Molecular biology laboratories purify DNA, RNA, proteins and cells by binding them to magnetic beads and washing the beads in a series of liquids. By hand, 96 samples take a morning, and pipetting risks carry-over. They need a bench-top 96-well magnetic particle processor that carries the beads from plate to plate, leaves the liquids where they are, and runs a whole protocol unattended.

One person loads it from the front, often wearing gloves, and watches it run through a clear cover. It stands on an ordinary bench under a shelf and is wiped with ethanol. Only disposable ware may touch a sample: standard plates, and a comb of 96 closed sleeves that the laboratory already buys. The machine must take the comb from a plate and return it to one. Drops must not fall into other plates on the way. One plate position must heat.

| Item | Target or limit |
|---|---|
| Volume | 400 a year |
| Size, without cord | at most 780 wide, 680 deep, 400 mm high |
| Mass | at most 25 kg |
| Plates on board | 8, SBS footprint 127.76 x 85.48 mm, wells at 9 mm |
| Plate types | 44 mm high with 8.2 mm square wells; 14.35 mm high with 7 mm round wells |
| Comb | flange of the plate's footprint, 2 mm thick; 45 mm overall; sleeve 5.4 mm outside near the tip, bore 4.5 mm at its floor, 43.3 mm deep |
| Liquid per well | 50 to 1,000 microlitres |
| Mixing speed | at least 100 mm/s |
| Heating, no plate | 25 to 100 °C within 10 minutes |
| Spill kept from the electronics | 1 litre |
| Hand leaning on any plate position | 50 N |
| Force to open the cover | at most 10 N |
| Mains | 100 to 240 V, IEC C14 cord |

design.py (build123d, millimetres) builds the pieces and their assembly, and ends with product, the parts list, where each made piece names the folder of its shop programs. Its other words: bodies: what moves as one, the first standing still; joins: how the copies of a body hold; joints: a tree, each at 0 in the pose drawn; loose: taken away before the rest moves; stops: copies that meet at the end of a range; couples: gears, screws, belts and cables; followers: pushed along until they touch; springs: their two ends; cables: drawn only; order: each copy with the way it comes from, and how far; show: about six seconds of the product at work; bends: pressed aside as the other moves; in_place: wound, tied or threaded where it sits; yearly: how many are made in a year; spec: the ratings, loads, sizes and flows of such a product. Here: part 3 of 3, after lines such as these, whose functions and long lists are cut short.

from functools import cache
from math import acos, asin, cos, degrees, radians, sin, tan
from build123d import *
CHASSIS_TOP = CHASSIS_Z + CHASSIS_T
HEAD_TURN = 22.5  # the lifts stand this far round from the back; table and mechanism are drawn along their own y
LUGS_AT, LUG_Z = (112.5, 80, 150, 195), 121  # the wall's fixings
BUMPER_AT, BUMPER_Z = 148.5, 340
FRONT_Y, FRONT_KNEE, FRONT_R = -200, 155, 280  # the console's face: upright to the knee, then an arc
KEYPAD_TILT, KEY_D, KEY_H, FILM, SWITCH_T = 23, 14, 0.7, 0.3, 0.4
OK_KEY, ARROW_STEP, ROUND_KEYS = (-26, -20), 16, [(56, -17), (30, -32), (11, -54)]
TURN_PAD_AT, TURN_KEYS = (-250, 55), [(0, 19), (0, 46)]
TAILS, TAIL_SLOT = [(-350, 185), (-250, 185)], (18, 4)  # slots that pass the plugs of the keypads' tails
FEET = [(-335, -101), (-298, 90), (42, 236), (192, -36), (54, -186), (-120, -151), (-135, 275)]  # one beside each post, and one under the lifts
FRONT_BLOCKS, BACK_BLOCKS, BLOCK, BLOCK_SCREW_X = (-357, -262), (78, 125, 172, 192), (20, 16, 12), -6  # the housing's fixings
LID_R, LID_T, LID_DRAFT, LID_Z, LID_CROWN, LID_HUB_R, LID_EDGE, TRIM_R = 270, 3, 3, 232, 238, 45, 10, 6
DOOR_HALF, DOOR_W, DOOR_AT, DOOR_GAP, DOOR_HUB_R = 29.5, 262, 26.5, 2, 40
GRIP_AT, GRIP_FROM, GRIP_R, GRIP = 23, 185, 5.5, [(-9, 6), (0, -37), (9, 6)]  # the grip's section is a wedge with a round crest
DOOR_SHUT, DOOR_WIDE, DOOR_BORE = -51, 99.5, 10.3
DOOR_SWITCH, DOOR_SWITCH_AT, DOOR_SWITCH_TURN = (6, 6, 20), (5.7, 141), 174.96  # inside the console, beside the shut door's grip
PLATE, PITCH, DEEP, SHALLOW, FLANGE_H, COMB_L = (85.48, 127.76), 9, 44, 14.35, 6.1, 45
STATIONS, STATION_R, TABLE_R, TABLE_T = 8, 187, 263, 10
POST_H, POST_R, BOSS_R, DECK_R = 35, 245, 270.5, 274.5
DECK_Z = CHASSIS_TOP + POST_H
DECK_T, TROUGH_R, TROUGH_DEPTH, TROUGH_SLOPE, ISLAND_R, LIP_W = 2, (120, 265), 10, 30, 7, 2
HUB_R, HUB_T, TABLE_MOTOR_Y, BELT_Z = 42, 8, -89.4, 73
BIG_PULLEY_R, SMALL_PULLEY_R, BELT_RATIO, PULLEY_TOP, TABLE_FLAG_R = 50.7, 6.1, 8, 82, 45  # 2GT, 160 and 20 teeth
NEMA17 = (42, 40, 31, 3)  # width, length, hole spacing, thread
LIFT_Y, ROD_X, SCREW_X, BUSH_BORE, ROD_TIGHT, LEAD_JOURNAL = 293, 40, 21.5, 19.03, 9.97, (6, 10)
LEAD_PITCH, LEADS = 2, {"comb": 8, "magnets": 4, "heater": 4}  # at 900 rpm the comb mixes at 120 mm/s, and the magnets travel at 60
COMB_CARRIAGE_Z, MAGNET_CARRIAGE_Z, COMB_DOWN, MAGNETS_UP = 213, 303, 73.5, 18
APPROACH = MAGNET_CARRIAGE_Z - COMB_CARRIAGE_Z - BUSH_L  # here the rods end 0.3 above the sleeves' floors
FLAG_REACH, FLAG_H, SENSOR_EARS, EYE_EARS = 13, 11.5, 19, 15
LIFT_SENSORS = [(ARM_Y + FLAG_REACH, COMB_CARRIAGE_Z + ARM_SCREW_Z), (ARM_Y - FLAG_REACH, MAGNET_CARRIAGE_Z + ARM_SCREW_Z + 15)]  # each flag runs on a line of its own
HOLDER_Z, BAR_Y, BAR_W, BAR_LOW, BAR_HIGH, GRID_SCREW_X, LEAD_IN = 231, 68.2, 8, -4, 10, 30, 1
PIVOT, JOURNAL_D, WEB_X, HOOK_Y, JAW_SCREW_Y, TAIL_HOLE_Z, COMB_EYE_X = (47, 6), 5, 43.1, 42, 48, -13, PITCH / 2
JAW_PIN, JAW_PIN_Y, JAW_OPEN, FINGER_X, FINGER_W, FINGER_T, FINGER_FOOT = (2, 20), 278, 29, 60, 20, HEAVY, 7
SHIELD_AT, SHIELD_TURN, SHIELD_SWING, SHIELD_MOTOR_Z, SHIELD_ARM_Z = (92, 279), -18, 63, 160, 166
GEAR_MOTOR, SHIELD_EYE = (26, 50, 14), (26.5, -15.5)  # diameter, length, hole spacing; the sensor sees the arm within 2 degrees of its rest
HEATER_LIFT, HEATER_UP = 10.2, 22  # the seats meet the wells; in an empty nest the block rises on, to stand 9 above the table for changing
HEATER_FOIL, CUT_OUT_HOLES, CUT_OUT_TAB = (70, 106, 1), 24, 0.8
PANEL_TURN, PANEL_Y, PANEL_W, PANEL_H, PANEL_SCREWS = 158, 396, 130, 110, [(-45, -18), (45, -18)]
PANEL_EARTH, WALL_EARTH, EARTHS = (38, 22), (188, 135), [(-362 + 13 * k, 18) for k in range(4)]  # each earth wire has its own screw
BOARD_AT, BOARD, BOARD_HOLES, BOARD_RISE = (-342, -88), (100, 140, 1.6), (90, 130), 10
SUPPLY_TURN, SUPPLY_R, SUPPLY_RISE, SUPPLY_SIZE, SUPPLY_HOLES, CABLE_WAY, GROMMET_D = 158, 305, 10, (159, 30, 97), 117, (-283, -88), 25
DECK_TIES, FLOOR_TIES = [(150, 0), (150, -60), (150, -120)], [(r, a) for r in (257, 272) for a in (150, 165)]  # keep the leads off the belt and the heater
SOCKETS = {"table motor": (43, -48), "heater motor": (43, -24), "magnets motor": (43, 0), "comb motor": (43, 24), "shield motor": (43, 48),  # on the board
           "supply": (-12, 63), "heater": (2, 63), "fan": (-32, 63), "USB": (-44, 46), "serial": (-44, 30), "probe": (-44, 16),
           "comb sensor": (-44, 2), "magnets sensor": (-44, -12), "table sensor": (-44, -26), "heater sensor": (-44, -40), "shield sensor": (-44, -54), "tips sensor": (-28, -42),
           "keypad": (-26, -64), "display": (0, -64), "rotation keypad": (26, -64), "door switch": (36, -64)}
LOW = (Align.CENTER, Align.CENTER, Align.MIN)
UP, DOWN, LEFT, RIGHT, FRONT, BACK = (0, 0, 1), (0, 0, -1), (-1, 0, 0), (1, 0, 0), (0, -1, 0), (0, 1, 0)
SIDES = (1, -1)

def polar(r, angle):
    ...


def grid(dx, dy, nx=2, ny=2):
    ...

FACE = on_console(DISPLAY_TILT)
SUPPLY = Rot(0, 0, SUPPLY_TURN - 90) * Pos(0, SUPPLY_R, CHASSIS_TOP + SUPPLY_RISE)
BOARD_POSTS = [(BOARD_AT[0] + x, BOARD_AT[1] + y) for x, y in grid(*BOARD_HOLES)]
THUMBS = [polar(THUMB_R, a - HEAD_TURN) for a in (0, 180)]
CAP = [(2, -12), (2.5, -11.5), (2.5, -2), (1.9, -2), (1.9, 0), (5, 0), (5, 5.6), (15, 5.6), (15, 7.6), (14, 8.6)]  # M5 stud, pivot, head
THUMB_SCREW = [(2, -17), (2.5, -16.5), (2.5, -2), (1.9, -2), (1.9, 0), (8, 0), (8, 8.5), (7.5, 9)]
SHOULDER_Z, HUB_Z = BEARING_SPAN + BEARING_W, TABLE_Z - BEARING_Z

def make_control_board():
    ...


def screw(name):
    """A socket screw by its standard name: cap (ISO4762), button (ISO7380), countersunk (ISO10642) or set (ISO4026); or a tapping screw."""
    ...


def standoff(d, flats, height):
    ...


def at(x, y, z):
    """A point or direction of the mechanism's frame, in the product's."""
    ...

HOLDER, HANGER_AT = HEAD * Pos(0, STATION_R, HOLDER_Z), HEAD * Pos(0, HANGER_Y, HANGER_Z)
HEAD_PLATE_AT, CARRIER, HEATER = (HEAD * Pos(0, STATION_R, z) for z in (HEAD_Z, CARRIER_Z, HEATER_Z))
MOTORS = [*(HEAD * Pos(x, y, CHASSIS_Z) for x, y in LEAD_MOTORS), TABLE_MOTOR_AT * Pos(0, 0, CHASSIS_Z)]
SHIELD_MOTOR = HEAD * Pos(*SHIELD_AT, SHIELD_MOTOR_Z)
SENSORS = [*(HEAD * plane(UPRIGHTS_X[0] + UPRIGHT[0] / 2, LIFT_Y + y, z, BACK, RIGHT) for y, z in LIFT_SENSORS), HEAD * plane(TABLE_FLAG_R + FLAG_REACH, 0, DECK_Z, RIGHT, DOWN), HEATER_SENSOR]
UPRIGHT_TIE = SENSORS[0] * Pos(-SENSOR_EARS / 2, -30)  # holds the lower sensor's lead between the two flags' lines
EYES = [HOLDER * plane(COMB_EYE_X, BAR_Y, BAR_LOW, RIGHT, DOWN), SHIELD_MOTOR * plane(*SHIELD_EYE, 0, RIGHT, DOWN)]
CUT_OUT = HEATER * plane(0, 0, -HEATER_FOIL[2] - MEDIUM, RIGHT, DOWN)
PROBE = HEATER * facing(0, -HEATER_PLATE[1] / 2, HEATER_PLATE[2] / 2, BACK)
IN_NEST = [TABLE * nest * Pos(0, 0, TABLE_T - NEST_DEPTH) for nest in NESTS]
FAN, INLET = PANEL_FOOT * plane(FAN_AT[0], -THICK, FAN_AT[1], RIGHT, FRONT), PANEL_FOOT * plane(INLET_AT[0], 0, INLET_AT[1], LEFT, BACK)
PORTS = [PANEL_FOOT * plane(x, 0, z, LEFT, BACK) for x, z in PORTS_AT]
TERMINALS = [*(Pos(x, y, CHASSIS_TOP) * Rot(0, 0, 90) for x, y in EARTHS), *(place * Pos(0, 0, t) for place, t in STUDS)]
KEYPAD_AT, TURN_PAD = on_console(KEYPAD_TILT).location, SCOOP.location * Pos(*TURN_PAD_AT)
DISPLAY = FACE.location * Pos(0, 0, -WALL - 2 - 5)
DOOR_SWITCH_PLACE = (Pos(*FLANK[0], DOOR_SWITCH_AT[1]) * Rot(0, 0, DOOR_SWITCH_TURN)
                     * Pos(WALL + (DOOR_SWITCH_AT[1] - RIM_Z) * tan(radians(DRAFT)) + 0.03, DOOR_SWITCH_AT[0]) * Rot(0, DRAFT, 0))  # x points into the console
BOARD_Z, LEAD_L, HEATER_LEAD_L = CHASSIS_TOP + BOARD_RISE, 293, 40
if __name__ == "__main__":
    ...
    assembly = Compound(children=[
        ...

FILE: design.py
        UPRIGHT_TIE * Box(10, 10, 3.8, align=LOW),  # Tie mount-8
        *[Pos(x, y, CHASSIS_TOP) * standoff(3, 5.5, BOARD_RISE) for x, y in BOARD_POSTS],  # Board post
        Pos(*BOARD_AT, BOARD_Z) * make_control_board(),  # Control board-1
        *[Pos(x, y, BOARD_Z + BOARD[2]) * screw("ISO4762 M3x6") for x, y in BOARD_POSTS],  # Board screw
    ])


def n(name, last=1, first=1):
    """The copies first to last of a piece."""
    return [f"{name}-{k}" for k in range(first, last + 1)]


def put(copies, way=UP, travel=30, **more):
    return {"put": [copies] if isinstance(copies, str) else copies, "from": list(way), "travel": travel, **more}


def group(name, first, *steps):
    return {"group": name, "steps": [{"put": [first]}, *steps]}


def thread(d, pitch, start, end, male=False):
    return {"male": male, "d": d, "pitch": pitch, "from": list(start), "to": list(end)}


def tapped(d, spots, z0, z1):
    return [thread(d, {2.5: 0.45, 3: 0.5, 4: 0.7, 5: 0.8}[d], (x, y, z0), (x, y, z1)) for x, y in spots]


def bought(name, finish, grams, **more):
    return {"bought": name, "finish": finish, "grams": grams, **more}


ALUMINIUM, SHEET_ALUMINIUM, MOULDED = "aluminium 6061-T6", "aluminium 5052-H32", "ABS V0"
STAINLESS, FREE_STAINLESS, SHEATH_STEEL, SPRING_STEEL = "stainless steel 304", "stainless steel 303", "stainless steel 316", "stainless spring steel 301"
GREY, BLUE, BLACK, METAL = "#dde3e2 paint", "#3f7cc4 paint", "black plastic", "aluminium"
MADE = [(MOULDED, GREY, ["Housing"]), (MOULDED, BLUE, ["Plinth", "Bowl rim"]), ("PC", "clear", ["Lid", "Door"]), ("PET", "#3f8fe0 plastic", ["Keypad", "Rotation keypad"]),
        (SHEET_ALUMINIUM, GREY, ["Bay wall"]), (MOULDED, BLACK, ["Deck"]), ("FR4", "green plastic", ["Control board"]),
        (SHEET_ALUMINIUM, METAL, ["Chassis", "Side arm", "Shield bracket", "Connector panel"]),
        (ALUMINIUM, METAL, ["Turntable", "Spindle", "Bearing housing", "Outer spacer", "Inner spacer", "Fixing block", "Holder bar", "Head hanger", "Shield arm",
                            "Heater carrier", "Heater plate", "Heating block"]),
        (ALUMINIUM, "black anodised aluminium", ["Left upright", "Right upright", "Cross beam", "Carriage", "Head plate", "Pivot cap"]),
        (STAINLESS, "stainless steel", ["Magnet arm", "Grid", "Right jaw", "Left jaw", "Flag", "Drip shield", "Release finger", "Clamp plate"]), (SHEATH_STEEL, "stainless steel", ["Rod sheath"]),
        (FREE_STAINLESS, "stainless steel", ["Thumb screw", "Gripper shaft"]), (SPRING_STEEL, "stainless steel", ["Plate spring", "Jaw spring"])]
# The screws of the table drive, the lifts, the holder and the shield go in with thread-locking compound.
FASTENERS = {"ISO4762 M2.5x5": ["Shield motor screw"], "ISO4762 M3x6": ["Board screw"], "ISO4762 M3x8": ["Sensor screw", "Deck sensor screw", "Nut screw", "Cut-out screw"],
             "ISO4762 M3x10": ["Motor screw", "Tension screw"], "ISO4762 M3x14": ["Nose screw"], "ISO4762 M3x20": ["Heater screw", "Supply screw"], "ISO4762 M3x30": ["Head screw"],
             "ISO4762 M4x6": ["Earth screw"], "ISO4762 M4x8": ["Bush screw"], "ISO4762 M4x12": ["Flange screw"], "ISO4762 M4x16": ["Upright screw"], "ISO4762 M5x10": ["Plinth screw"],
             "ISO7380 M2.5x6": ["Grid screw", "Jaw screw", "Small sensor screw"], "ISO7380 M3x6": ["Shield screw", "Inlet screw", "Socket screw"], "ISO7380 M3x8": ["Bar screw", "Floor sensor screw"],
             "ISO7380 M3x10": ["Wall screw", "Strip screw"], "ISO7380 M4x8": ["Deck screw", "Flag screw", "Panel screw"], "ISO7380 M4x10": ["Bracket screw"], "ISO7380 M4x12": ["Arm screw"],
             "ISO7380 M4x16": ["Console screw", "Housing screw", "Beam screw"], "ISO7380 M8x16": ["End screw"], "ISO10642 M3x16": ["Hanger screw"], "ISO10642 M4x16": ["Block screw"],
             "TAPPING 2.9x9.5": ["Rim screw"], "TAPPING 4.8x13": ["Fan screw"], "ISO7089 M3": ["Tension washer"], "ISO7089 M4": ["Housing washer"], "ISO7089 M5": ["Pivot washer"],
             "ISO4032 M3": ["Sensor nut"], "ISO4032 M4": ["Earth nut"], "ISO10511 M3": ["Hanger nut", "Wall nut"], "ISO7040 M5": ["Pivot nut"],
             "ISO2338 3x10": ["Dowel", "Arm dowel", "Head dowel", "Flange dowel"], "ISO2338 2x20": ["Jaw pin"]}  # stainless
STANDARD = {"ISO4026 M3x5": ["Shaft screw"], "ISO4026 M4x10": ["Rod screw"], "ISO4026 M5x8": ["Pulley screw", "Collar screw"],
            "STUD M3x10": ["Wall stud"], "STUD M4x10": ["Earth stud"], "NYLON M10": ["Door washer"],
            "BEARING 6004": ["Bearing outer ring", "Bearing inner ring"], "FOOT 20x6": ["Foot"]}
TABLE_MOTOR, SMALL_MOTOR = "stepper motor NEMA 17, 24 V 1.7 A, 0.4 N m", "stepper motor 26 mm with planetary gear 30:1, 24 V 0.4 A, 0.5 N m"
DRIVES = {"comb": ("Mixing motor", "Mixing screw", LEAD_L, "Mixing nut-1"), "magnets": ("Lift motor", "Lead screw", LEAD_L, "Lead nut-1"),
          "heater": ("Heater motor", "Short lead screw", HEATER_LEAD_L, "Lead nut-2")}
NEMA17_HOLES = tapped(3, grid(NEMA17[2], NEMA17[2]), 0, -4.5)
PIECES = {name: {"folder": name.lower().replace(" ", "_"), "material": material, "finish": finish} for material, finish, names in MADE for name in names}
PIECES |= {name: {"bought": standard} for standard, names in STANDARD.items() for name in names}
PIECES |= {name: {"bought": standard, "material": STAINLESS, "finish": "stainless steel"} for standard, names in FASTENERS.items() for name in names}
PIECES |= {
    "Table motor": bought(TABLE_MOTOR, "black paint", 260, threads=NEMA17_HOLES), "Table motor shaft": bought(TABLE_MOTOR, "steel", 7),
    "Shield motor": bought(SMALL_MOTOR, "black paint", 110, threads=tapped(2.5, grid(GEAR_MOTOR[2], GEAR_MOTOR[2]), 0, -4.5)), "Shield motor shaft": bought(SMALL_MOTOR, "steel", 6),
    "Guide rod": bought("hardened ground shaft 10 h6 x 294", "chrome", 180, material="hardened shaft steel"), "Ball bush": bought("long linear ball bearing LM10LUU", "steel", 62),
    "Flanged bush": bought("flanged linear ball bearing LMH10UU", "steel", 52), "Magnet rod": bought("rod magnet NdFeB N42SH (150 C) 3.5 x 54, nickel-plated", "steel", 3.9),
    "Comb sensor": bought("reflective optical sensor 5 V, side-looking, range 20", BLACK, 1), "Shield sensor": bought("reflective optical sensor 5 V, range 8", BLACK, 1),
    "Wall washer": bought("washer ISO 7093 M3", "stainless steel", 0.35, material=STAINLESS), "Supply spacer": bought("spacer 3.2 x 10 x 10", METAL, 2, material=ALUMINIUM),
    "Plinth washer": bought("washer ISO 7093 M5", "stainless steel", 1.5, material=STAINLESS),
    "Jack post": bought("D-sub jack post 4-40, stud M3 x 6", "steel", 0.8, threads=[thread(3, 0.5, (0, 0, 0), (0, 0, -6), True)]),
    "Guide pin": bought("hardened ground shaft 10 h6 x 68", "chrome", 42, material="hardened shaft steel"), "Block pin": bought("grooved pin ISO 8745 3 x 10", "stainless steel", 0.5, material=STAINLESS),
    "Steady bush": bought("sintered bronze bush 6 x 10 x 8", "brass", 3, material="sintered bronze"),
    "Stop collar": bought("shaft collar DIN 705 A10", "steel", 17, threads=[thread(5, 0.8, (0, 10, 5), (0, 5, 5))]), "End washer": bought("washer ISO 7093 M8", "steel", 6),
    "Table pulley": bought("timing pulley 2GT, 160 teeth, bore 25", METAL, 210, material=ALUMINIUM, threads=[thread(5, 0.8, (0, 20, 4), (0, 12.5, 4)), *tapped(4, [(TABLE_FLAG_R, 0)], 0, -10)]),
    "Motor pulley": bought("timing pulley 2GT, 20 teeth, bore 5", METAL, 6, material=ALUMINIUM, threads=[thread(3, 0.5, (-8, 0, -4), (-2.5, 0, -4))]),
    "Belt": bought("timing belt 2GT 380 x 6", "black rubber", 4, material="rubber CR"),
    "Deck post": bought("hexagon spacer M4 x 35, male and female", "steel", 10, threads=[*tapped(4, [(0, 0)], POST_H, POST_H - 10), thread(4, 0.7, (0, 0, 0), (0, 0, -6), True)]),
    "Board post": bought("hexagon spacer M3 x 10, male and female", "steel", 2, threads=[*tapped(3, [(0, 0)], BOARD_RISE, BOARD_RISE - 7), thread(3, 0.5, (0, 0, 0), (0, 0, -6), True)]),
    "Bumper": bought("self-adhesive bumper 14 x 5", "white plastic", 1, material="TPU"), "Insulator": bought("PEEK spacer 3.2 x 6 x 4", "#b9a98c plastic", 0.2, material="PEEK"),
    "Home sensor": bought("slotted optical sensor 5 V, slot 5", BLACK, 2), "Display": bought("colour TFT display module 3.5 inch, SPI, 5 V 0.6 W", "#1c2a55 plastic", 45),
    "Foil heater": bought("etched foil heater in mica, 70 x 106, 24 V 80 W", "#c8b48a plastic", 18),
    "Thermal cut-out": bought("bimetal thermal cut-out 160 C, 10 A, with bracket", "steel", 5), "Temperature probe": bought("NTC thermistor probe 100k, 3 x 12", "stainless steel", 0.4),
    "Fan": bought("fan 60 x 15, 24 V 2 W", BLACK, 35), "Mains inlet": bought("mains inlet IEC C14 with two-pole switch and fuse T3.15A, 250 V", BLACK, 40),
    "Door magnet": bought("rod magnet NdFeB N42 4 x 10, nickel-plated", "steel", 0.9),
    "Door switch": bought("reed switch 24 V 0.5 A, closes at 18 and opens by 28 from a rod magnet 4 x 10", BLACK, 2),
    "USB socket": bought("panel socket USB B with lead", BLACK, 15), "Serial socket": bought("panel socket RS-232 D-sub 9 with lead", BLACK, 15),
    "Power supply": bought("enclosed power supply 100-240 V to 24 V 150 W", METAL, 480, threads=tapped(3, grid(SUPPLY_HOLES, 0, 2, 1), 0, 5)),
    "Earth terminal": bought("tinned ring terminal M4", "steel", 0.25, material="copper"), "Earth washer": bought("toothed lock washer DIN 6797 A4.3", "steel", 0.1),
    "Grommet": bought("cable grommet for a hole of 25", "black rubber", 3, material="rubber EPDM"), "Tie mount": bought("self-adhesive mount 10 x 10 with cable tie", "white plastic", 0.4, material="PA6"),
    "Membrane switch": bought("membrane switch, 8 snap domes of 3 N, 24 V 30 mA, with clear window, tail and plug 1 x 6 at 2.54", "clear", 12), "Small membrane switch": bought("membrane switch, 2 snap domes of 3 N, 24 V 30 mA, with tail and plug 1 x 3 at 2.54", "clear", 2),
    "Deep-well plate": bought("96 deep-well plate, V bottom", "#f1f1e8 plastic", 85, material="PP medical", prop=True),
    "Shallow plate": bought("96-well plate, 200 microlitres", "clear", 40, material="PP medical", prop=True),
    "Tip comb": bought("96 tip comb for deep-well magnets", "#f1f1e8 plastic", 45, material="PP medical", prop=True),
}
for name, (motor, shaft, length, nut_copy) in DRIVES.items():
    size = f"Tr8x{LEADS[name]} (P{LEAD_PITCH})"
    journal = LEAD_JOURNAL[1] * (length == LEAD_L)
    PIECES[motor] = bought(f"{TABLE_MOTOR}, with lead screw {size} x {length}" + ", plain end" * bool(journal), "black paint", 260, threads=NEMA17_HOLES)
    PIECES[shaft] = bought(PIECES[motor]["bought"], "stainless steel", round(0.33 * (length + 40)), threads=[thread(8, LEAD_PITCH, (0, 0, 3), (0, 0, length - journal), True)])
    PIECES[nut_copy[:-2]] = bought(f"lead nut {size} with flatted flange", "brass", 9, material="phosphor bronze", threads=[thread(8, LEAD_PITCH, (0, 0, 3.5), (0, 0, -10))])
PIECES["Plate spring"]["flexible"] = True
PIECES["Spindle"]["threads"] = tapped(5, THUMBS, HUB_Z, HUB_Z - HUB_T)
for name, profile in (("Thumb screw", THUMB_SCREW), ("Pivot cap", CAP)):
    PIECES[name]["threads"] = [thread(5, 0.8, (0, 0, profile[2][1]), (0, 0, profile[0][1]), True)]

ALONG, AGAINST, ASIDE, ACROSS = at(*BACK), at(*FRONT), at(*RIGHT), at(*LEFT)
OUTWARD = (*polar(1, PANEL_TURN), 0)
TURN = {name: -360 / lead for name, lead in LEADS.items()}  # degrees of a lead screw for one millimetre upward
PER_STATION = 360 / STATIONS * BELT_RATIO
SEATED = 0.2 - APPROACH  # the magnets against the comb while they carry beads: just short of the stop


def lift(name, motor, moves, low, high, **more):
    """A lead screw, and the slide that it drives."""
    place = list(MOTORS[motor].position)
    return [{"name": f"{name} screw", "type": "hinge", "on": "frame", "moves": f"{name} screw", "at": place, "axis": UP, "range": [high * TURN[name], low * TURN[name]], **more},
            {"name": name, "type": "slide", "on": "frame", "moves": moves, "at": place, "axis": UP, "range": [low, high], **more}]


def carriage_steps(k, nut_copy):
    return [put(n("Ball bush", 2 * k, 2 * k - 1), travel=60), put(nut_copy, DOWN), put(n("Nut screw", 2 * k, 2 * k - 1), DOWN)]


def earth_steps(k, way):
    return [put(f"{name}-{k}", way, 12) for name in ("Earth washer", "Earth terminal")] + [put(f"Earth screw-{k}" if k < 5 else f"Earth nut-{k - 4}", way, 12)]


def screws_to(**heights):
    """The lead screws' angles for these heights of their lifts."""
    return {f"{name} screw": z * TURN[name] for name, z in heights.items()}


def from_sides(name, first, each=2):
    """So many copies from the right, and as many from the left."""
    return [put(n(name, first + each * (k + 1) - 1, first + each * k), way) for k, way in enumerate((ASIDE, ACROSS))]


def spot(place, x=0, y=0, z=0):
    return [round(v, 2) for v in (place * Pos(x, y, z)).position]


def cable(d, sheath, *points, on="frame", riding=0):
    """A lead in silicone, or in plastic of some colour, through these points; the first few of them ride on a moving body."""
    p = [Vector(*q) for q in points]
    ways = [(b - a).normalized() for a, b in zip([p[0], *p], [*p[1:], p[-1]])]
    return {"d": d, "finish": sheath if sheath == "silicone" else f"{sheath} plastic", "through": [[on if k < riding else "frame", list(q), list(w)] for k, (q, w) in enumerate(zip(p, ways))]}


def socket(name, pole=0):
    """Down into one of the board's connectors."""
    return [spot(Pos(*BOARD_AT, BOARD_Z) * Pos(*SOCKETS[name]), x=pole * 1.25, z=z) for z in (35, 18, BOARD[2])]


def screw_terminal(name, pole):
    """Into one of the board's two screw terminals, from its edge."""
    return [spot(Pos(*BOARD_AT, BOARD_Z) * Pos(*SOCKETS[name]), pole * 2.54, y, z) for y, z in ((24, 18), (14, 5), (4.6, 5))]


def harness(k, start=135):
    """Lane k of the harness that runs under the deck to the board."""
    return [(*polar(254 + 3.5 * k, a), CHASSIS_TOP + 6) for a in range(start, 181, 15)] + [(-290 - k, -10 + k, CHASSIS_TOP + 25)]


def terminal(k):
    """Into the power supply's terminal strip."""
    return [spot(SUPPLY, -SUPPLY_SIZE[0] / 2 - x, 0, 80 - 9.5 * k) for x in (14, 0)]


def from_inlet(k):
    return [spot(INLET, 7 * k - 7, -12, z) for z in (-30, -40)] + [spot(SUPPLY, -75, 24 + 3 * k, 60 - 6 * k)]


def earth(k):
    """Into one of the ring terminals."""
    return [spot(TERMINALS[k], x, 0, z) for x, z in ((14, 8), (3.5, 1.3))]


CABLES = [
    cable(2.4, "brown", *from_inlet(0), *terminal(0)), cable(2.4, "blue", *from_inlet(2), *terminal(1)),
    cable(2.4, "green", *from_inlet(1), *earth(0)), cable(2.4, "green", *earth(4)[::-1], *earth(1)),
    cable(2.4, "green", *terminal(2)[::-1], *earth(2)), cable(2.4, "green", *earth(5)[::-1], (-300, 0, LUG_Z), *earth(3)),
    cable(2.4, "red", *terminal(3)[::-1], *screw_terminal("supply", 1)), cable(2.4, "black", *terminal(4)[::-1], *screw_terminal("supply", -1)),
    *[cable(3.5, "grey", *[spot(motor, *(v * reach for v in way), -33) for reach in (21, 35)], *[(CABLE_WAY[0] + x, CABLE_WAY[1] + 6 - 4 * k, z) for x, z in ((40, 22), (0, 50), (0, 85))], *socket(f"{name} motor"))
      for k, (name, motor, way) in enumerate(zip(("comb", "magnets", "heater", "table"), MOTORS, ((0, -1), (0, -1), (0, -1), (0, 1))))],
    cable(3.5, "grey", *[spot(SHIELD_MOTOR, 0, 8, -z) for z in (GEAR_MOTOR[1], 70)], at(70, 262, CHASSIS_TOP + 6), *harness(4, 120), *socket("shield motor")),

    cable(1.6, "grey", *[spot(EYES[1], z=z) for z in (4.5, 15)], at(122, 268, 90), at(80, 255, CHASSIS_TOP + 6), *harness(3, 120), *socket("shield sensor")),
    cable(2.4, "grey", spot(SENSORS[0], -SENSOR_EARS / 2, -3.25, 1.5), spot(UPRIGHT_TIE, z=5), at(-69, 305, 125), at(-68, 280, 94), at(-80, 264, 85), *harness(5), *socket("comb sensor")),
    cable(2.4, "grey", *[spot(SENSORS[1], -6.5 - x, 0, 8) for x in (0, 8)], *[at(-x, 272, z) for x, z in ((69, LIFT_SENSORS[1][1] - 2), (87, 200), (87, 130), (87, 90))], *harness(6), *socket("magnets sensor")),
    cable(2.4, "grey", *[spot(SENSORS[2], x, 0, 1.5) for x in (12.5, 22)], *[(*polar(r, a), DECK_Z - TROUGH_DEPTH - 5) for r, a in ((110, 15), *DECK_TIES, (150, 200), (270, 190))], *socket("table sensor")),
    cable(2.4, "grey", *[spot(SENSORS[3], -4.5, y, 6) for y in (3.25, 20)], at(-60, 76, CHASSIS_TOP + 6), *harness(-1, 165), *socket("heater sensor")),
    cable(1.6, "grey", *[spot(HOLDER, *q) for q in ((COMB_EYE_X, BAR_Y + 3, -6), (0, BAR_Y + 7, -6), (-36, BAR_Y + 7, -6), (-42, 85, -14), (-48, 85, -45))],  # a high-flex lead, which hangs in a loop
          at(-62, 272, 122), at(-72, 270, 175), at(-90, 268, 165), at(-92, 270, 90), *harness(7), *socket("tips sensor"), on="holder", riding=5),
    cable(1.6, "silicone", *[spot(CUT_OUT, *q) for q in ((-4, 0, 10), (-10, 0, 14), (-45, 0, 14))], *harness(0, 150), *screw_terminal("heater", -1), on="heater", riding=3),
    cable(1.6, "silicone", *[spot(CUT_OUT, *q) for q in ((4, 0, 10), (12, 4, 11), (14, 25, 2), (14, 58, 2))], spot(HEATER, 14, -HEATER_FOIL[1] / 2, -0.5), on="heater", riding=5),
    cable(1.6, "silicone", *[spot(HEATER, *q) for q in ((-14, -HEATER_FOIL[1] / 2, -0.5), (-16, -58, -3), (-42, -57, -4), (-45, -55, -14))], *harness(1, 150), *screw_terminal("heater", 1), on="heater", riding=4),
    cable(1.6, "grey", spot(PROBE), *[spot(HEATER, *q) for q in ((0, -59, 2), (-12, -61, -4), (-44, -59, -4), (-47, -57, -14))], *harness(2, 150), *socket("probe"), on="heater", riding=5),
    *[cable(1.4, colour, *[spot(FAN, -28, -16 + s, z) for z in (15, 25)], *socket("fan", s)) for colour, s in zip(("black", "red"), SIDES)],
    *[cable(4, "black", *[spot(place, z=z) for z in (-14, -24)], spot(place, -30, 10, -36), *socket(name)) for place, name in zip(PORTS, ("USB", "serial"))],
    cable(4, "grey", *[spot(DISPLAY, 0, -25, z) for z in (0, -12)], *socket("display")),
    cable(1.6, "grey", *[spot(DOOR_SWITCH_PLACE, x) for x in (DOOR_SWITCH[0], DOOR_SWITCH[0] + 10)], *socket("door switch")),
    *[cable(2, "grey", *[(x + 3 * s, FRONT_Y + y, z) for y in (face, 20)], *socket(name, s * outer))
      for (x, z), face, name, outer in zip(TAILS, (1.4, 6.3), ("keypad", "rotation keypad"), (5, 2)) for s in SIDES],
]


def door_act(act, start, end):
    flank = spot(Rot(0, 0, DOOR_AT - 90 - GRIP_AT), LID_R + 3, -GRIP_R if end > start else GRIP_R, LID_Z - 3)
    return {"act": act, "joint": "door", "from": start, "to": end, "grip": "Door-1", "at": flank, "hold": "Plinth-1", "by": [["Door-1", "Door washer-1"], ["Door-1", "Bowl rim-1"]],
            "curve": [[start, 1], [end, 0.8]], "source": "worked"}


def plate_act(act, curve):
    return {"act": act, "joint": "plate", "from": curve[0][0], "to": curve[-1][0], "grip": "Deep-well plate-1", "at": spot(IN_NEST[3], z=DEEP - 2), "hold": "Plinth-1",
            "by": [[spring, "Deep-well plate-1"] for spring in n("Plate spring", 8, 7)], "curve": curve, "source": "worked"}


def key_act(copy, place, x, y):
    return {"act": "key press", "grip": copy, "at": spot(place, x, y, 1), "hold": "Plinth-1", "by": ["snap dome of the membrane switch"], "curve": [[0, 0], [0.3, 3], [0.5, 2], [KEY_H, 5]], "source": "usual values"}


product = {
    "name": "96-well magnetic particle processor",
    "yearly": 400,
    "pieces": PIECES,
    "bodies": {
        "frame": ["Chassis-1"],
        "table": ["Spindle-1", "Turntable-1", "Table pulley-1", "Pulley screw-1", "End washer-1", "End screw-1", "Inner spacer-1", "Flag-3", "Flag screw-1", "Dowel-2", *n("Bearing inner ring", 2),
                  *n("Thumb screw", 2), *n("Plate spring", 16), *n("Strip screw", 32), *n("Deep-well plate", 4, 2), *n("Shallow plate", 2)],
        "table rotor": ["Table motor shaft-1", "Motor pulley-1", "Shaft screw-1"],
        "door": ["Door-1", "Door magnet-1"], "plate": ["Deep-well plate-1"],
        **{f"{name} screw": n(shaft) for name, (_, shaft, _, _) in DRIVES.items()},
        "holder": ["Carriage-1", "Mixing nut-1", "Flag-1", "Grid-1", "Tip comb-1", "Jaw spring-1", "Comb sensor-1", *n("Ball bush", 2), *n("Nut screw", 2), *n("Arm screw", 4), *n("Arm dowel", 4),
                   *n("Side arm", 2), *n("Holder bar", 2), *n("Bar screw", 4), *n("Grid screw", 4), *n("Small sensor screw", 2)],
        "right gripper": ["Gripper shaft-1", "Right jaw-1", "Jaw pin-1", *n("Jaw screw", 2)], "left gripper": ["Gripper shaft-2", "Left jaw-1", "Jaw pin-2", *n("Jaw screw", 4, 3)],
        "head": ["Carriage-2", "Lead nut-1", "Flag-2", "Magnet arm-1", "Head hanger-1", "Head plate-1", "Nose screw-1", *n("Ball bush", 4, 3), *n("Nut screw", 4, 3), *n("Arm screw", 8, 5),
                 *n("Hanger screw", 4), *n("Hanger nut", 4), *n("Head screw", 2), *n("Head dowel", 2), *n("Arm dowel", 8, 5), *n("Release finger", 2), *n("Rod sheath", 96), *n("Magnet rod", 96)],
        "shield": ["Shield motor shaft-1", "Shield arm-1", "Shaft screw-2", "Dowel-1", "Drip shield-1", *n("Shield screw", 2)],
        "heater": ["Heater carrier-1", "Lead nut-2", "Stop collar-3", "Collar screw-3", "Heater plate-1", "Foil heater-1", "Thermal cut-out-1", "Temperature probe-1", "Heating block-1",
                   "Clamp plate-1", "Flag-4", "Flag screw-2", *n("Cut-out screw", 2), *n("Nut screw", 6, 5), *n("Guide pin", 2), *n("Insulator", 4), *n("Heater screw", 4), *n("Block pin", 2)],
    },
    "joins": [
        *[[c, "Housing-1", "glue"] for c in ("Membrane switch-1", "Small membrane switch-1", "Display-1", "Door switch-1")], *[[c, "Plinth-1", "glue"] for c in n("Foot", len(FEET))],
        ["Door magnet-1", "Door-1", "glue"], ["Keypad-1", "Membrane switch-1", "glue"], ["Rotation keypad-1", "Small membrane switch-1", "glue"], ["Earth stud-1", "Connector panel-1", "press"],
        *[[c, "Deck-1", "glue"] for c in n("Tie mount", 3)], *[[c, "Chassis-1", "glue"] for c in n("Tie mount", 7, 4)], ["Tie mount-8", "Left upright-1", "glue"],
        ["Bumper-1", "Bay wall-1", "glue"], *[[c, "Bay wall-1", "press"] for c in [*n("Wall stud", 3), "Earth stud-2"]], ["Lid-1", "Bowl rim-1", "rests"],
        *[[c, "Bearing housing-1", "press"] for c in n("Bearing outer ring", 2)], *[[c, "Spindle-1", "press"] for c in n("Bearing inner ring", 2)],
        *[[c, f"Carriage-{k // 2 + 1}", "glue"] for k, c in enumerate(n("Ball bush", 4))], *[[c, f"Carriage-{k // 4 + 1}", "press"] for k, c in enumerate(n("Arm dowel", 8))],
        *[[c, "Chassis-1", "press"] for c in n("Guide rod", 2) + n("Flange dowel", 2)], *[[c, "Head plate-1", "press"] for c in n("Head dowel", 2)],
        *[[f"Jaw pin-{k}", f"Gripper shaft-{k}", "press"] for k in (1, 2)],
        *[[c, "Cross beam-1", "press"] for c in n("Steady bush", 2)], *[[c, "Heater carrier-1", "press"] for c in n("Guide pin", 2)],
        ["Dowel-1", "Shield arm-1", "press"], ["Dowel-2", "Spindle-1", "press"], *[[c, "Heater plate-1", "press"] for c in n("Block pin", 2)], ["Heating block-1", "Heater plate-1", "rests"],
        ["Temperature probe-1", "Heater plate-1", "glue"],  # heat-conducting silicone
        *[[c, "Head plate-1", "glue"] for c in n("Rod sheath", 96)], *[[*pair, "glue"] for pair in zip(n("Magnet rod", 96), n("Rod sheath", 96))],
        *[[c, "Turntable-1", "rests"] for c in [*n("Deep-well plate", 4, 2), *n("Shallow plate", 2)]],
    ],
    "joints": [
        {"name": "table motor", "type": "hinge", "on": "frame", "moves": "table rotor", "at": at(0, TABLE_MOTOR_Y, BELT_Z), "axis": UP},
        {"name": "table", "type": "hinge", "on": "frame", "moves": "table", "at": [0, 0, BELT_Z], "axis": UP},
        *lift("comb", 0, "holder", -COMB_DOWN, APPROACH),
        *lift("magnets", 1, "head", -COMB_DOWN - APPROACH, MAGNETS_UP, after=screws_to(comb=-COMB_DOWN)),
        *lift("heater", 2, "heater", 0, HEATER_UP, after={"table motor": PER_STATION}),
        *[{"name": f"{side} jaw", "type": "hinge", "on": "holder", "moves": f"{side} gripper", "at": at(s * PIVOT[0], STATION_R, HOLDER_Z + PIVOT[1]), "axis": at(0, -s, 0), "range": [0, JAW_OPEN]}
          for side, s in zip(("right", "left"), SIDES)],
        {"name": "shield", "type": "hinge", "on": "frame", "moves": "shield", "at": at(*SHIELD_AT, SHIELD_ARM_Z), "axis": DOWN, "range": [0, SHIELD_SWING]},
        {"name": "door", "type": "hinge", "on": "frame", "moves": "door", "at": [0, 0, LID_CROWN], "axis": UP, "range": [DOOR_SHUT, DOOR_WIDE]},
        {"name": "plate", "type": "slide", "on": "table", "moves": "plate", "at": list(IN_NEST[3].position), "axis": UP, "range": [0, 140], "loose": True},
    ],
    "couples": [
        {"follows": "table", "drive": "table motor", "between": ["Table pulley-1", "Motor pulley-1"], "belt": "Belt-1"},
        *[{"follows": name, "drive": f"{name} screw", "ratio": 1 / TURN[name], "starts": LEADS[name] // LEAD_PITCH, "between": [nut_copy, *n(shaft)]} for name, (_, shaft, _, nut_copy) in DRIVES.items()],
    ],
    "followers": [{"joint": f"{side} jaw", "between": [f"Jaw pin-{k}", f"Release finger-{k}"], "toward": -1} for k, side in enumerate(("right", "left"), 1)],
    "stops": [
        {"joint": "comb", "at": -COMB_DOWN, "between": ["Ball bush-1", "Stop collar-1"]}, {"joint": "comb", "at": APPROACH, "between": ["Ball bush-1", "Ball bush-4"]},
        {"joint": "magnets", "at": -COMB_DOWN - APPROACH, "between": ["Ball bush-4", "Ball bush-1"]}, {"joint": "magnets", "at": MAGNETS_UP, "between": ["Ball bush-4", "Cross beam-1"]},
        {"joint": "heater", "at": 0, "between": ["Heater carrier-1", "Flanged bush-1"]}, {"joint": "heater", "at": HEATER_UP, "between": ["Stop collar-3", "Flanged bush-1"]},
        *[{"joint": "shield", "at": a, "between": ["Dowel-1", "Shield bracket-1"]} for a in (0, SHIELD_SWING)],
        {"joint": "door", "at": DOOR_SHUT, "between": ["Door-1", "Housing-1"]}, {"joint": "door", "at": DOOR_WIDE, "between": ["Door-1", "Lid-1"]},
        *[{"joint": f"{side.lower()} jaw", "at": 0, "between": [f"{side} jaw-1", "Grid-1"]} for side in ("Right", "Left")],
    ],
    "bends": [[f"Plate spring-{2 * k + j}", c] for k, c in zip((3, 0, 2, 4, 5, 6), [*n("Deep-well plate", 4), *n("Shallow plate", 2)]) for j in (1, 2)],
    "springs": [{"copy": "Jaw spring-1", "from": ["left gripper", at(-WEB_X, STATION_R + BAR_Y, HOLDER_Z + TAIL_HOLE_Z)], "to": ["right gripper", at(WEB_X, STATION_R + BAR_Y, HOLDER_Z + TAIL_HOLE_Z)]}],
    "cables": CABLES,
    "order": [
        {"put": ["Chassis-1"]}, put(n("Flange dowel", 2)), put(n("Guide rod", 2)), put(n("Flanged bush", 2)), put(n("Bush screw", 4)), put("Grommet-1"), put(n("Tie mount", 7, 4)),
        put(n("Fixing block", 6)), put([*n("Console screw", 2), *n("Block screw", 4)], DOWN), put("Home sensor-4"), put(n("Floor sensor screw", 2)),
        group("bearings", "Bearing housing-1", put(["Bearing outer ring-1", "Bearing inner ring-1"], travel=50), put(["Outer spacer-1", "Inner spacer-1"], travel=40), put(["Bearing outer ring-2", "Bearing inner ring-2"])),
        put("@bearings", DOWN), put(n("Flange screw", 4), DOWN),
        put(["Table motor-1", "Table motor shaft-1"], DOWN, 40), put(["Heater motor-1", "Short lead screw-1"], DOWN, 50), put(n("Motor screw", 12, 9)),
        put(n("Tension washer", 4)), put(n("Tension screw", 4)),
        group("spindle", "Spindle-1", put("Dowel-2"), put("Table pulley-1", DOWN, 80), put("Pulley screw-1", ALONG, 45), put("Flag-3", ASIDE), put("Flag screw-1", travel=9)),
        put("@spindle", travel=60), put("End washer-1", DOWN), put("End screw-1", DOWN), put("Motor pulley-1"), put("Shaft screw-1", ACROSS, 8),
        {"put": ["Belt-1"], "in_place": "wound"},  # a closed belt, dropped over the pulleys before the motor is drawn back
        group("heater", "Heater plate-1", put(n("Block pin", 2)), put("Temperature probe-1", AGAINST), put("Foil heater-1", DOWN), put("Clamp plate-1", DOWN), put("Thermal cut-out-1", DOWN),
              put(n("Cut-out screw", 2), DOWN), put(n("Insulator", 4), DOWN), put("Heater carrier-1", DOWN), put(n("Heater screw", 4), DOWN), put(n("Guide pin", 2), DOWN),
              put("Lead nut-2", DOWN), put(n("Nut screw", 6, 5), DOWN), put("Flag-4"), put("Flag screw-2")),
        put("@heater", travel=90), put("Stop collar-3", DOWN), put("Collar screw-3", ALONG), put("Heating block-1"), put(n("Deck post", 8)),
        put(["Mixing motor-1", "Mixing screw-1"], DOWN, 310), put(["Lift motor-1", "Lead screw-1"], DOWN, 310), put(n("Motor screw", 8)),
        group("bowl", "Deck-1", put(n("Tie mount", 3), DOWN), put("Home sensor-3", DOWN), put(n("Deck sensor screw", 2), DOWN), put(n("Sensor nut", 2)),
              put("Bowl rim-1", travel=60), put(n("Rim screw", 8), DOWN, 60)),
        put("@bowl", travel=310), put(n("Deck screw", 8)),
        group("table", "Turntable-1", put(n("Plate spring", 16), DOWN), put(n("Strip screw", 32), DOWN)), put("@table", travel=260), put(n("Thumb screw", 2)),
        group("right gripper", "Gripper shaft-1", put("Right jaw-1", ACROSS), put(n("Jaw screw", 2), ACROSS)),
        group("left gripper", "Gripper shaft-2", put("Left jaw-1", ASIDE), put(n("Jaw screw", 4, 3), ASIDE)),
        group("comb carriage", "Carriage-1", *carriage_steps(1, "Mixing nut-1")),
        group("holder", "Holder bar-1", put("Grid-1"), put(n("Grid screw", 2)), put("Tip comb-1", DOWN), put("@right gripper", ALONG, 160), put("@left gripper", ALONG, 160), put("Holder bar-2", ALONG, 40), put(n("Grid screw", 4, 3)),
              *from_sides("Jaw pin", 1, 1), put("Comb sensor-1", DOWN), put(n("Small sensor screw", 2), DOWN), put("Jaw spring-1", DOWN), *from_sides("Side arm", 1, 1), *from_sides("Bar screw", 1),
              put("@comb carriage", ALONG, 50), *from_sides("Arm dowel", 1), put("Flag-1", ACROSS), *from_sides("Arm screw", 1)),
        group("magnets", "Head plate-1", put(n("Head dowel", 2)), put(n("Rod sheath", 96), DOWN, 10), put(n("Magnet rod", 96), DOWN, 56)),
        group("hanger", "Magnet arm-1", put("Head hanger-1", AGAINST), put(n("Hanger screw", 4), AGAINST), put(n("Hanger nut", 4), ALONG)),
        group("magnet carriage", "Carriage-2", *carriage_steps(2, "Lead nut-1"), put("@hanger", AGAINST, 50), *from_sides("Arm dowel", 5), put("@magnets", DOWN), put([*n("Head screw", 2), "Nose screw-1"], travel=35)),
        put(n("Stop collar", 2), travel=260), put(n("Collar screw", 2), ALONG), put("@holder", travel=180), put("@magnet carriage", travel=90),
        *from_sides("Release finger", 1, 1), put("Flag-2", ACROSS), *from_sides("Arm screw", 5),
        group("right upright", "Right upright-1", put("Shield bracket-1", ASIDE), put(n("Bracket screw", 2), ASIDE), put(["Shield motor-1", "Shield motor shaft-1"], DOWN), put(n("Shield motor screw", 4)),
              put("Shield sensor-1", DOWN), put(n("Small sensor screw", 4, 3), DOWN)),
        put("@right upright", travel=290),
        group("left upright", "Left upright-1", put(n("Home sensor", 2), ASIDE), put(n("Sensor screw", 4), ASIDE), put("Tie mount-8", ASIDE)), put("@left upright", travel=290), put(n("Upright screw", 4), DOWN),
        group("beam", "Cross beam-1", put(n("Steady bush", 2))), put("@beam"), put(n("Beam screw", 4)), put(n("Rod screw", 2), ALONG),
        group("shield arm", "Shield arm-1", put("Dowel-1", DOWN)), put("@shield arm"), put("Shaft screw-2", (*polar(1, 180 + HEAD_TURN + SHIELD_TURN), 0), 10),
        group("wall", "Bay wall-1", *[put(c, (*polar(-1, a), 0)) for c, a in zip([*n("Wall stud", 3), "Earth stud-2", "Bumper-1"], (*LUGS_AT[1:], WALL_EARTH[0], BUMPER_AT))],
              *earth_steps(6, (*polar(1, WALL_EARTH[0]), 0))), put("@wall", travel=260), put("Wall screw-1", AGAINST, 15),
        *[put(f"{c}-{k}", (*polar(1, a), 0), 6) for k, a in enumerate(LUGS_AT, 1) for c in ("Wall washer", "Wall nut")],
        put("Drip shield-1", (*polar(1, HEAD_TURN + SHIELD_TURN - 90), 0), 60), put(n("Shield screw", 2)),
        put(n("Supply spacer", 2)), put("Power supply-1"), put(n("Supply screw", 2), DOWN), put(n("Board post", 4)), put("Control board-1"), put(n("Board screw", 4)), *[step for k in range(1, 5) for step in earth_steps(k, UP)],
        group("panel", "Connector panel-1", put("Earth stud-1", OUTWARD), *earth_steps(5, (*polar(-1, PANEL_TURN), 0))),
        put("@panel"), put(n("Panel screw", 2)), put("Fan-1", travel=120), put(["Mains inlet-1", "USB socket-1", "Serial socket-1"], OUTWARD, 40),
        put([*n("Fan screw", 4), *n("Inlet screw", 2), *n("Socket screw", 2), *n("Jack post", 2)], OUTWARD),
        group("housing", "Housing-1", put("Display-1", list(-FACE.z_dir)), put(["Membrane switch-1", "Small membrane switch-1"], FRONT),
              put(["Keypad-1", "Rotation keypad-1"], FRONT), put("Door switch-1", LEFT, 20)),
        put("@housing", travel=310), *[put(f"Housing {c}-{k}", (*polar(1, a), 0)) for k, a in enumerate(BACK_BLOCKS, 1) for c in ("washer", "screw")],
        put("Plinth-1", DOWN, 60), put(n("Plinth washer", 6), DOWN, 60), put(n("Plinth screw", 6), DOWN, 60), put(n("Foot", len(FEET)), DOWN),
        put([*n("Deep-well plate", 4), *n("Shallow plate", 2)], travel=12),
        group("door", "Door-1", put("Door magnet-1", (*polar(-1, DOOR_AT - 90 - GRIP_AT), 0), 20)),
        group("lid", "Lid-1", put("Door washer-1"), put("@door", travel=130), put("Pivot cap-1"), put("Pivot washer-1", DOWN), put("Pivot nut-1", DOWN)), put("@lid", travel=260),
    ],
    "show": [
        {"move": {"door": DOOR_SHUT}, "seconds": 0.5},
        {"move": screws_to(comb=-COMB_DOWN, heater=HEATER_LIFT), "seconds": 0.7},
        {"move": screws_to(magnets=MAGNETS_UP), "seconds": 0.3}, {"move": screws_to(magnets=0), "seconds": 0.3},
        {"move": screws_to(comb=-50), "seconds": 0.2}, {"move": screws_to(comb=-COMB_DOWN), "seconds": 0.2},
        {"move": screws_to(magnets=SEATED - COMB_DOWN), "seconds": 1.8},
        {"move": screws_to(comb=0, magnets=SEATED, heater=0), "seconds": 1.3},
        {"move": {"shield": SHIELD_SWING}, "seconds": 0.5},
        {"move": {"table motor": -2 * PER_STATION}, "seconds": 1},
    ],
    "spec": {
        "size": [704, 617, 361], "grams": 22300,
        "volts": 230, "watts": 175, "hot": {"Heating block-1": 115, "Foil heater-1": 145},  # at full power, 1.1 W/cm2, the foil runs 30 K above the block
        "mates": [["Turntable-1", "SBS nest"], ["Head plate-1", "pitch 9"], ["Heating block-1", "pitch 9"]],
        "wetted": ["Deep-well plate-1", "Shallow plate-1", "Tip comb-1"], "meets": ["water", "ethanol"], "range_c": [5, 115],
        # The lifts' drivers are set to 1.15 A (comb) and 0.7 A, so that each stalls at about 140 N.
        "work": [{"drive": "comb screw", "by": "motor", "out": "comb", "travel": COMB_DOWN + APPROACH, "newtons": 30, "rated": 270},
                 {"drive": "magnets screw", "by": "motor", "out": "magnets", "travel": COMB_DOWN + APPROACH + MAGNETS_UP, "newtons": 30, "rated": 170},
                 {"drive": "heater screw", "by": "motor", "out": "heater", "travel": HEATER_UP, "newtons": 20, "rated": 170}],
        "loads": [{"on": "Grid-1", "newtons": 140, "way": UP}, {"on": "Mains inlet-1", "newtons": 100, "way": (*polar(-1, PANEL_TURN), 0)}],
        "acts": [key_act("Rotation keypad-1", TURN_PAD, *TURN_KEYS[1]), door_act("slide the door open", DOOR_SHUT, 0),
                 plate_act("plate in nest", [[140, -0.8], [6, -0.8], [3, 2.5], [0, 0.2]]), door_act("slide the door shut", 0, DOOR_SHUT),
                 key_act("Keypad-1", KEYPAD_AT, *ROUND_KEYS[0]), plate_act("plate out of nest", [[0, 1.8], [3, 1.8], [6, 0.8], [140, 0.8]])],
    },
}
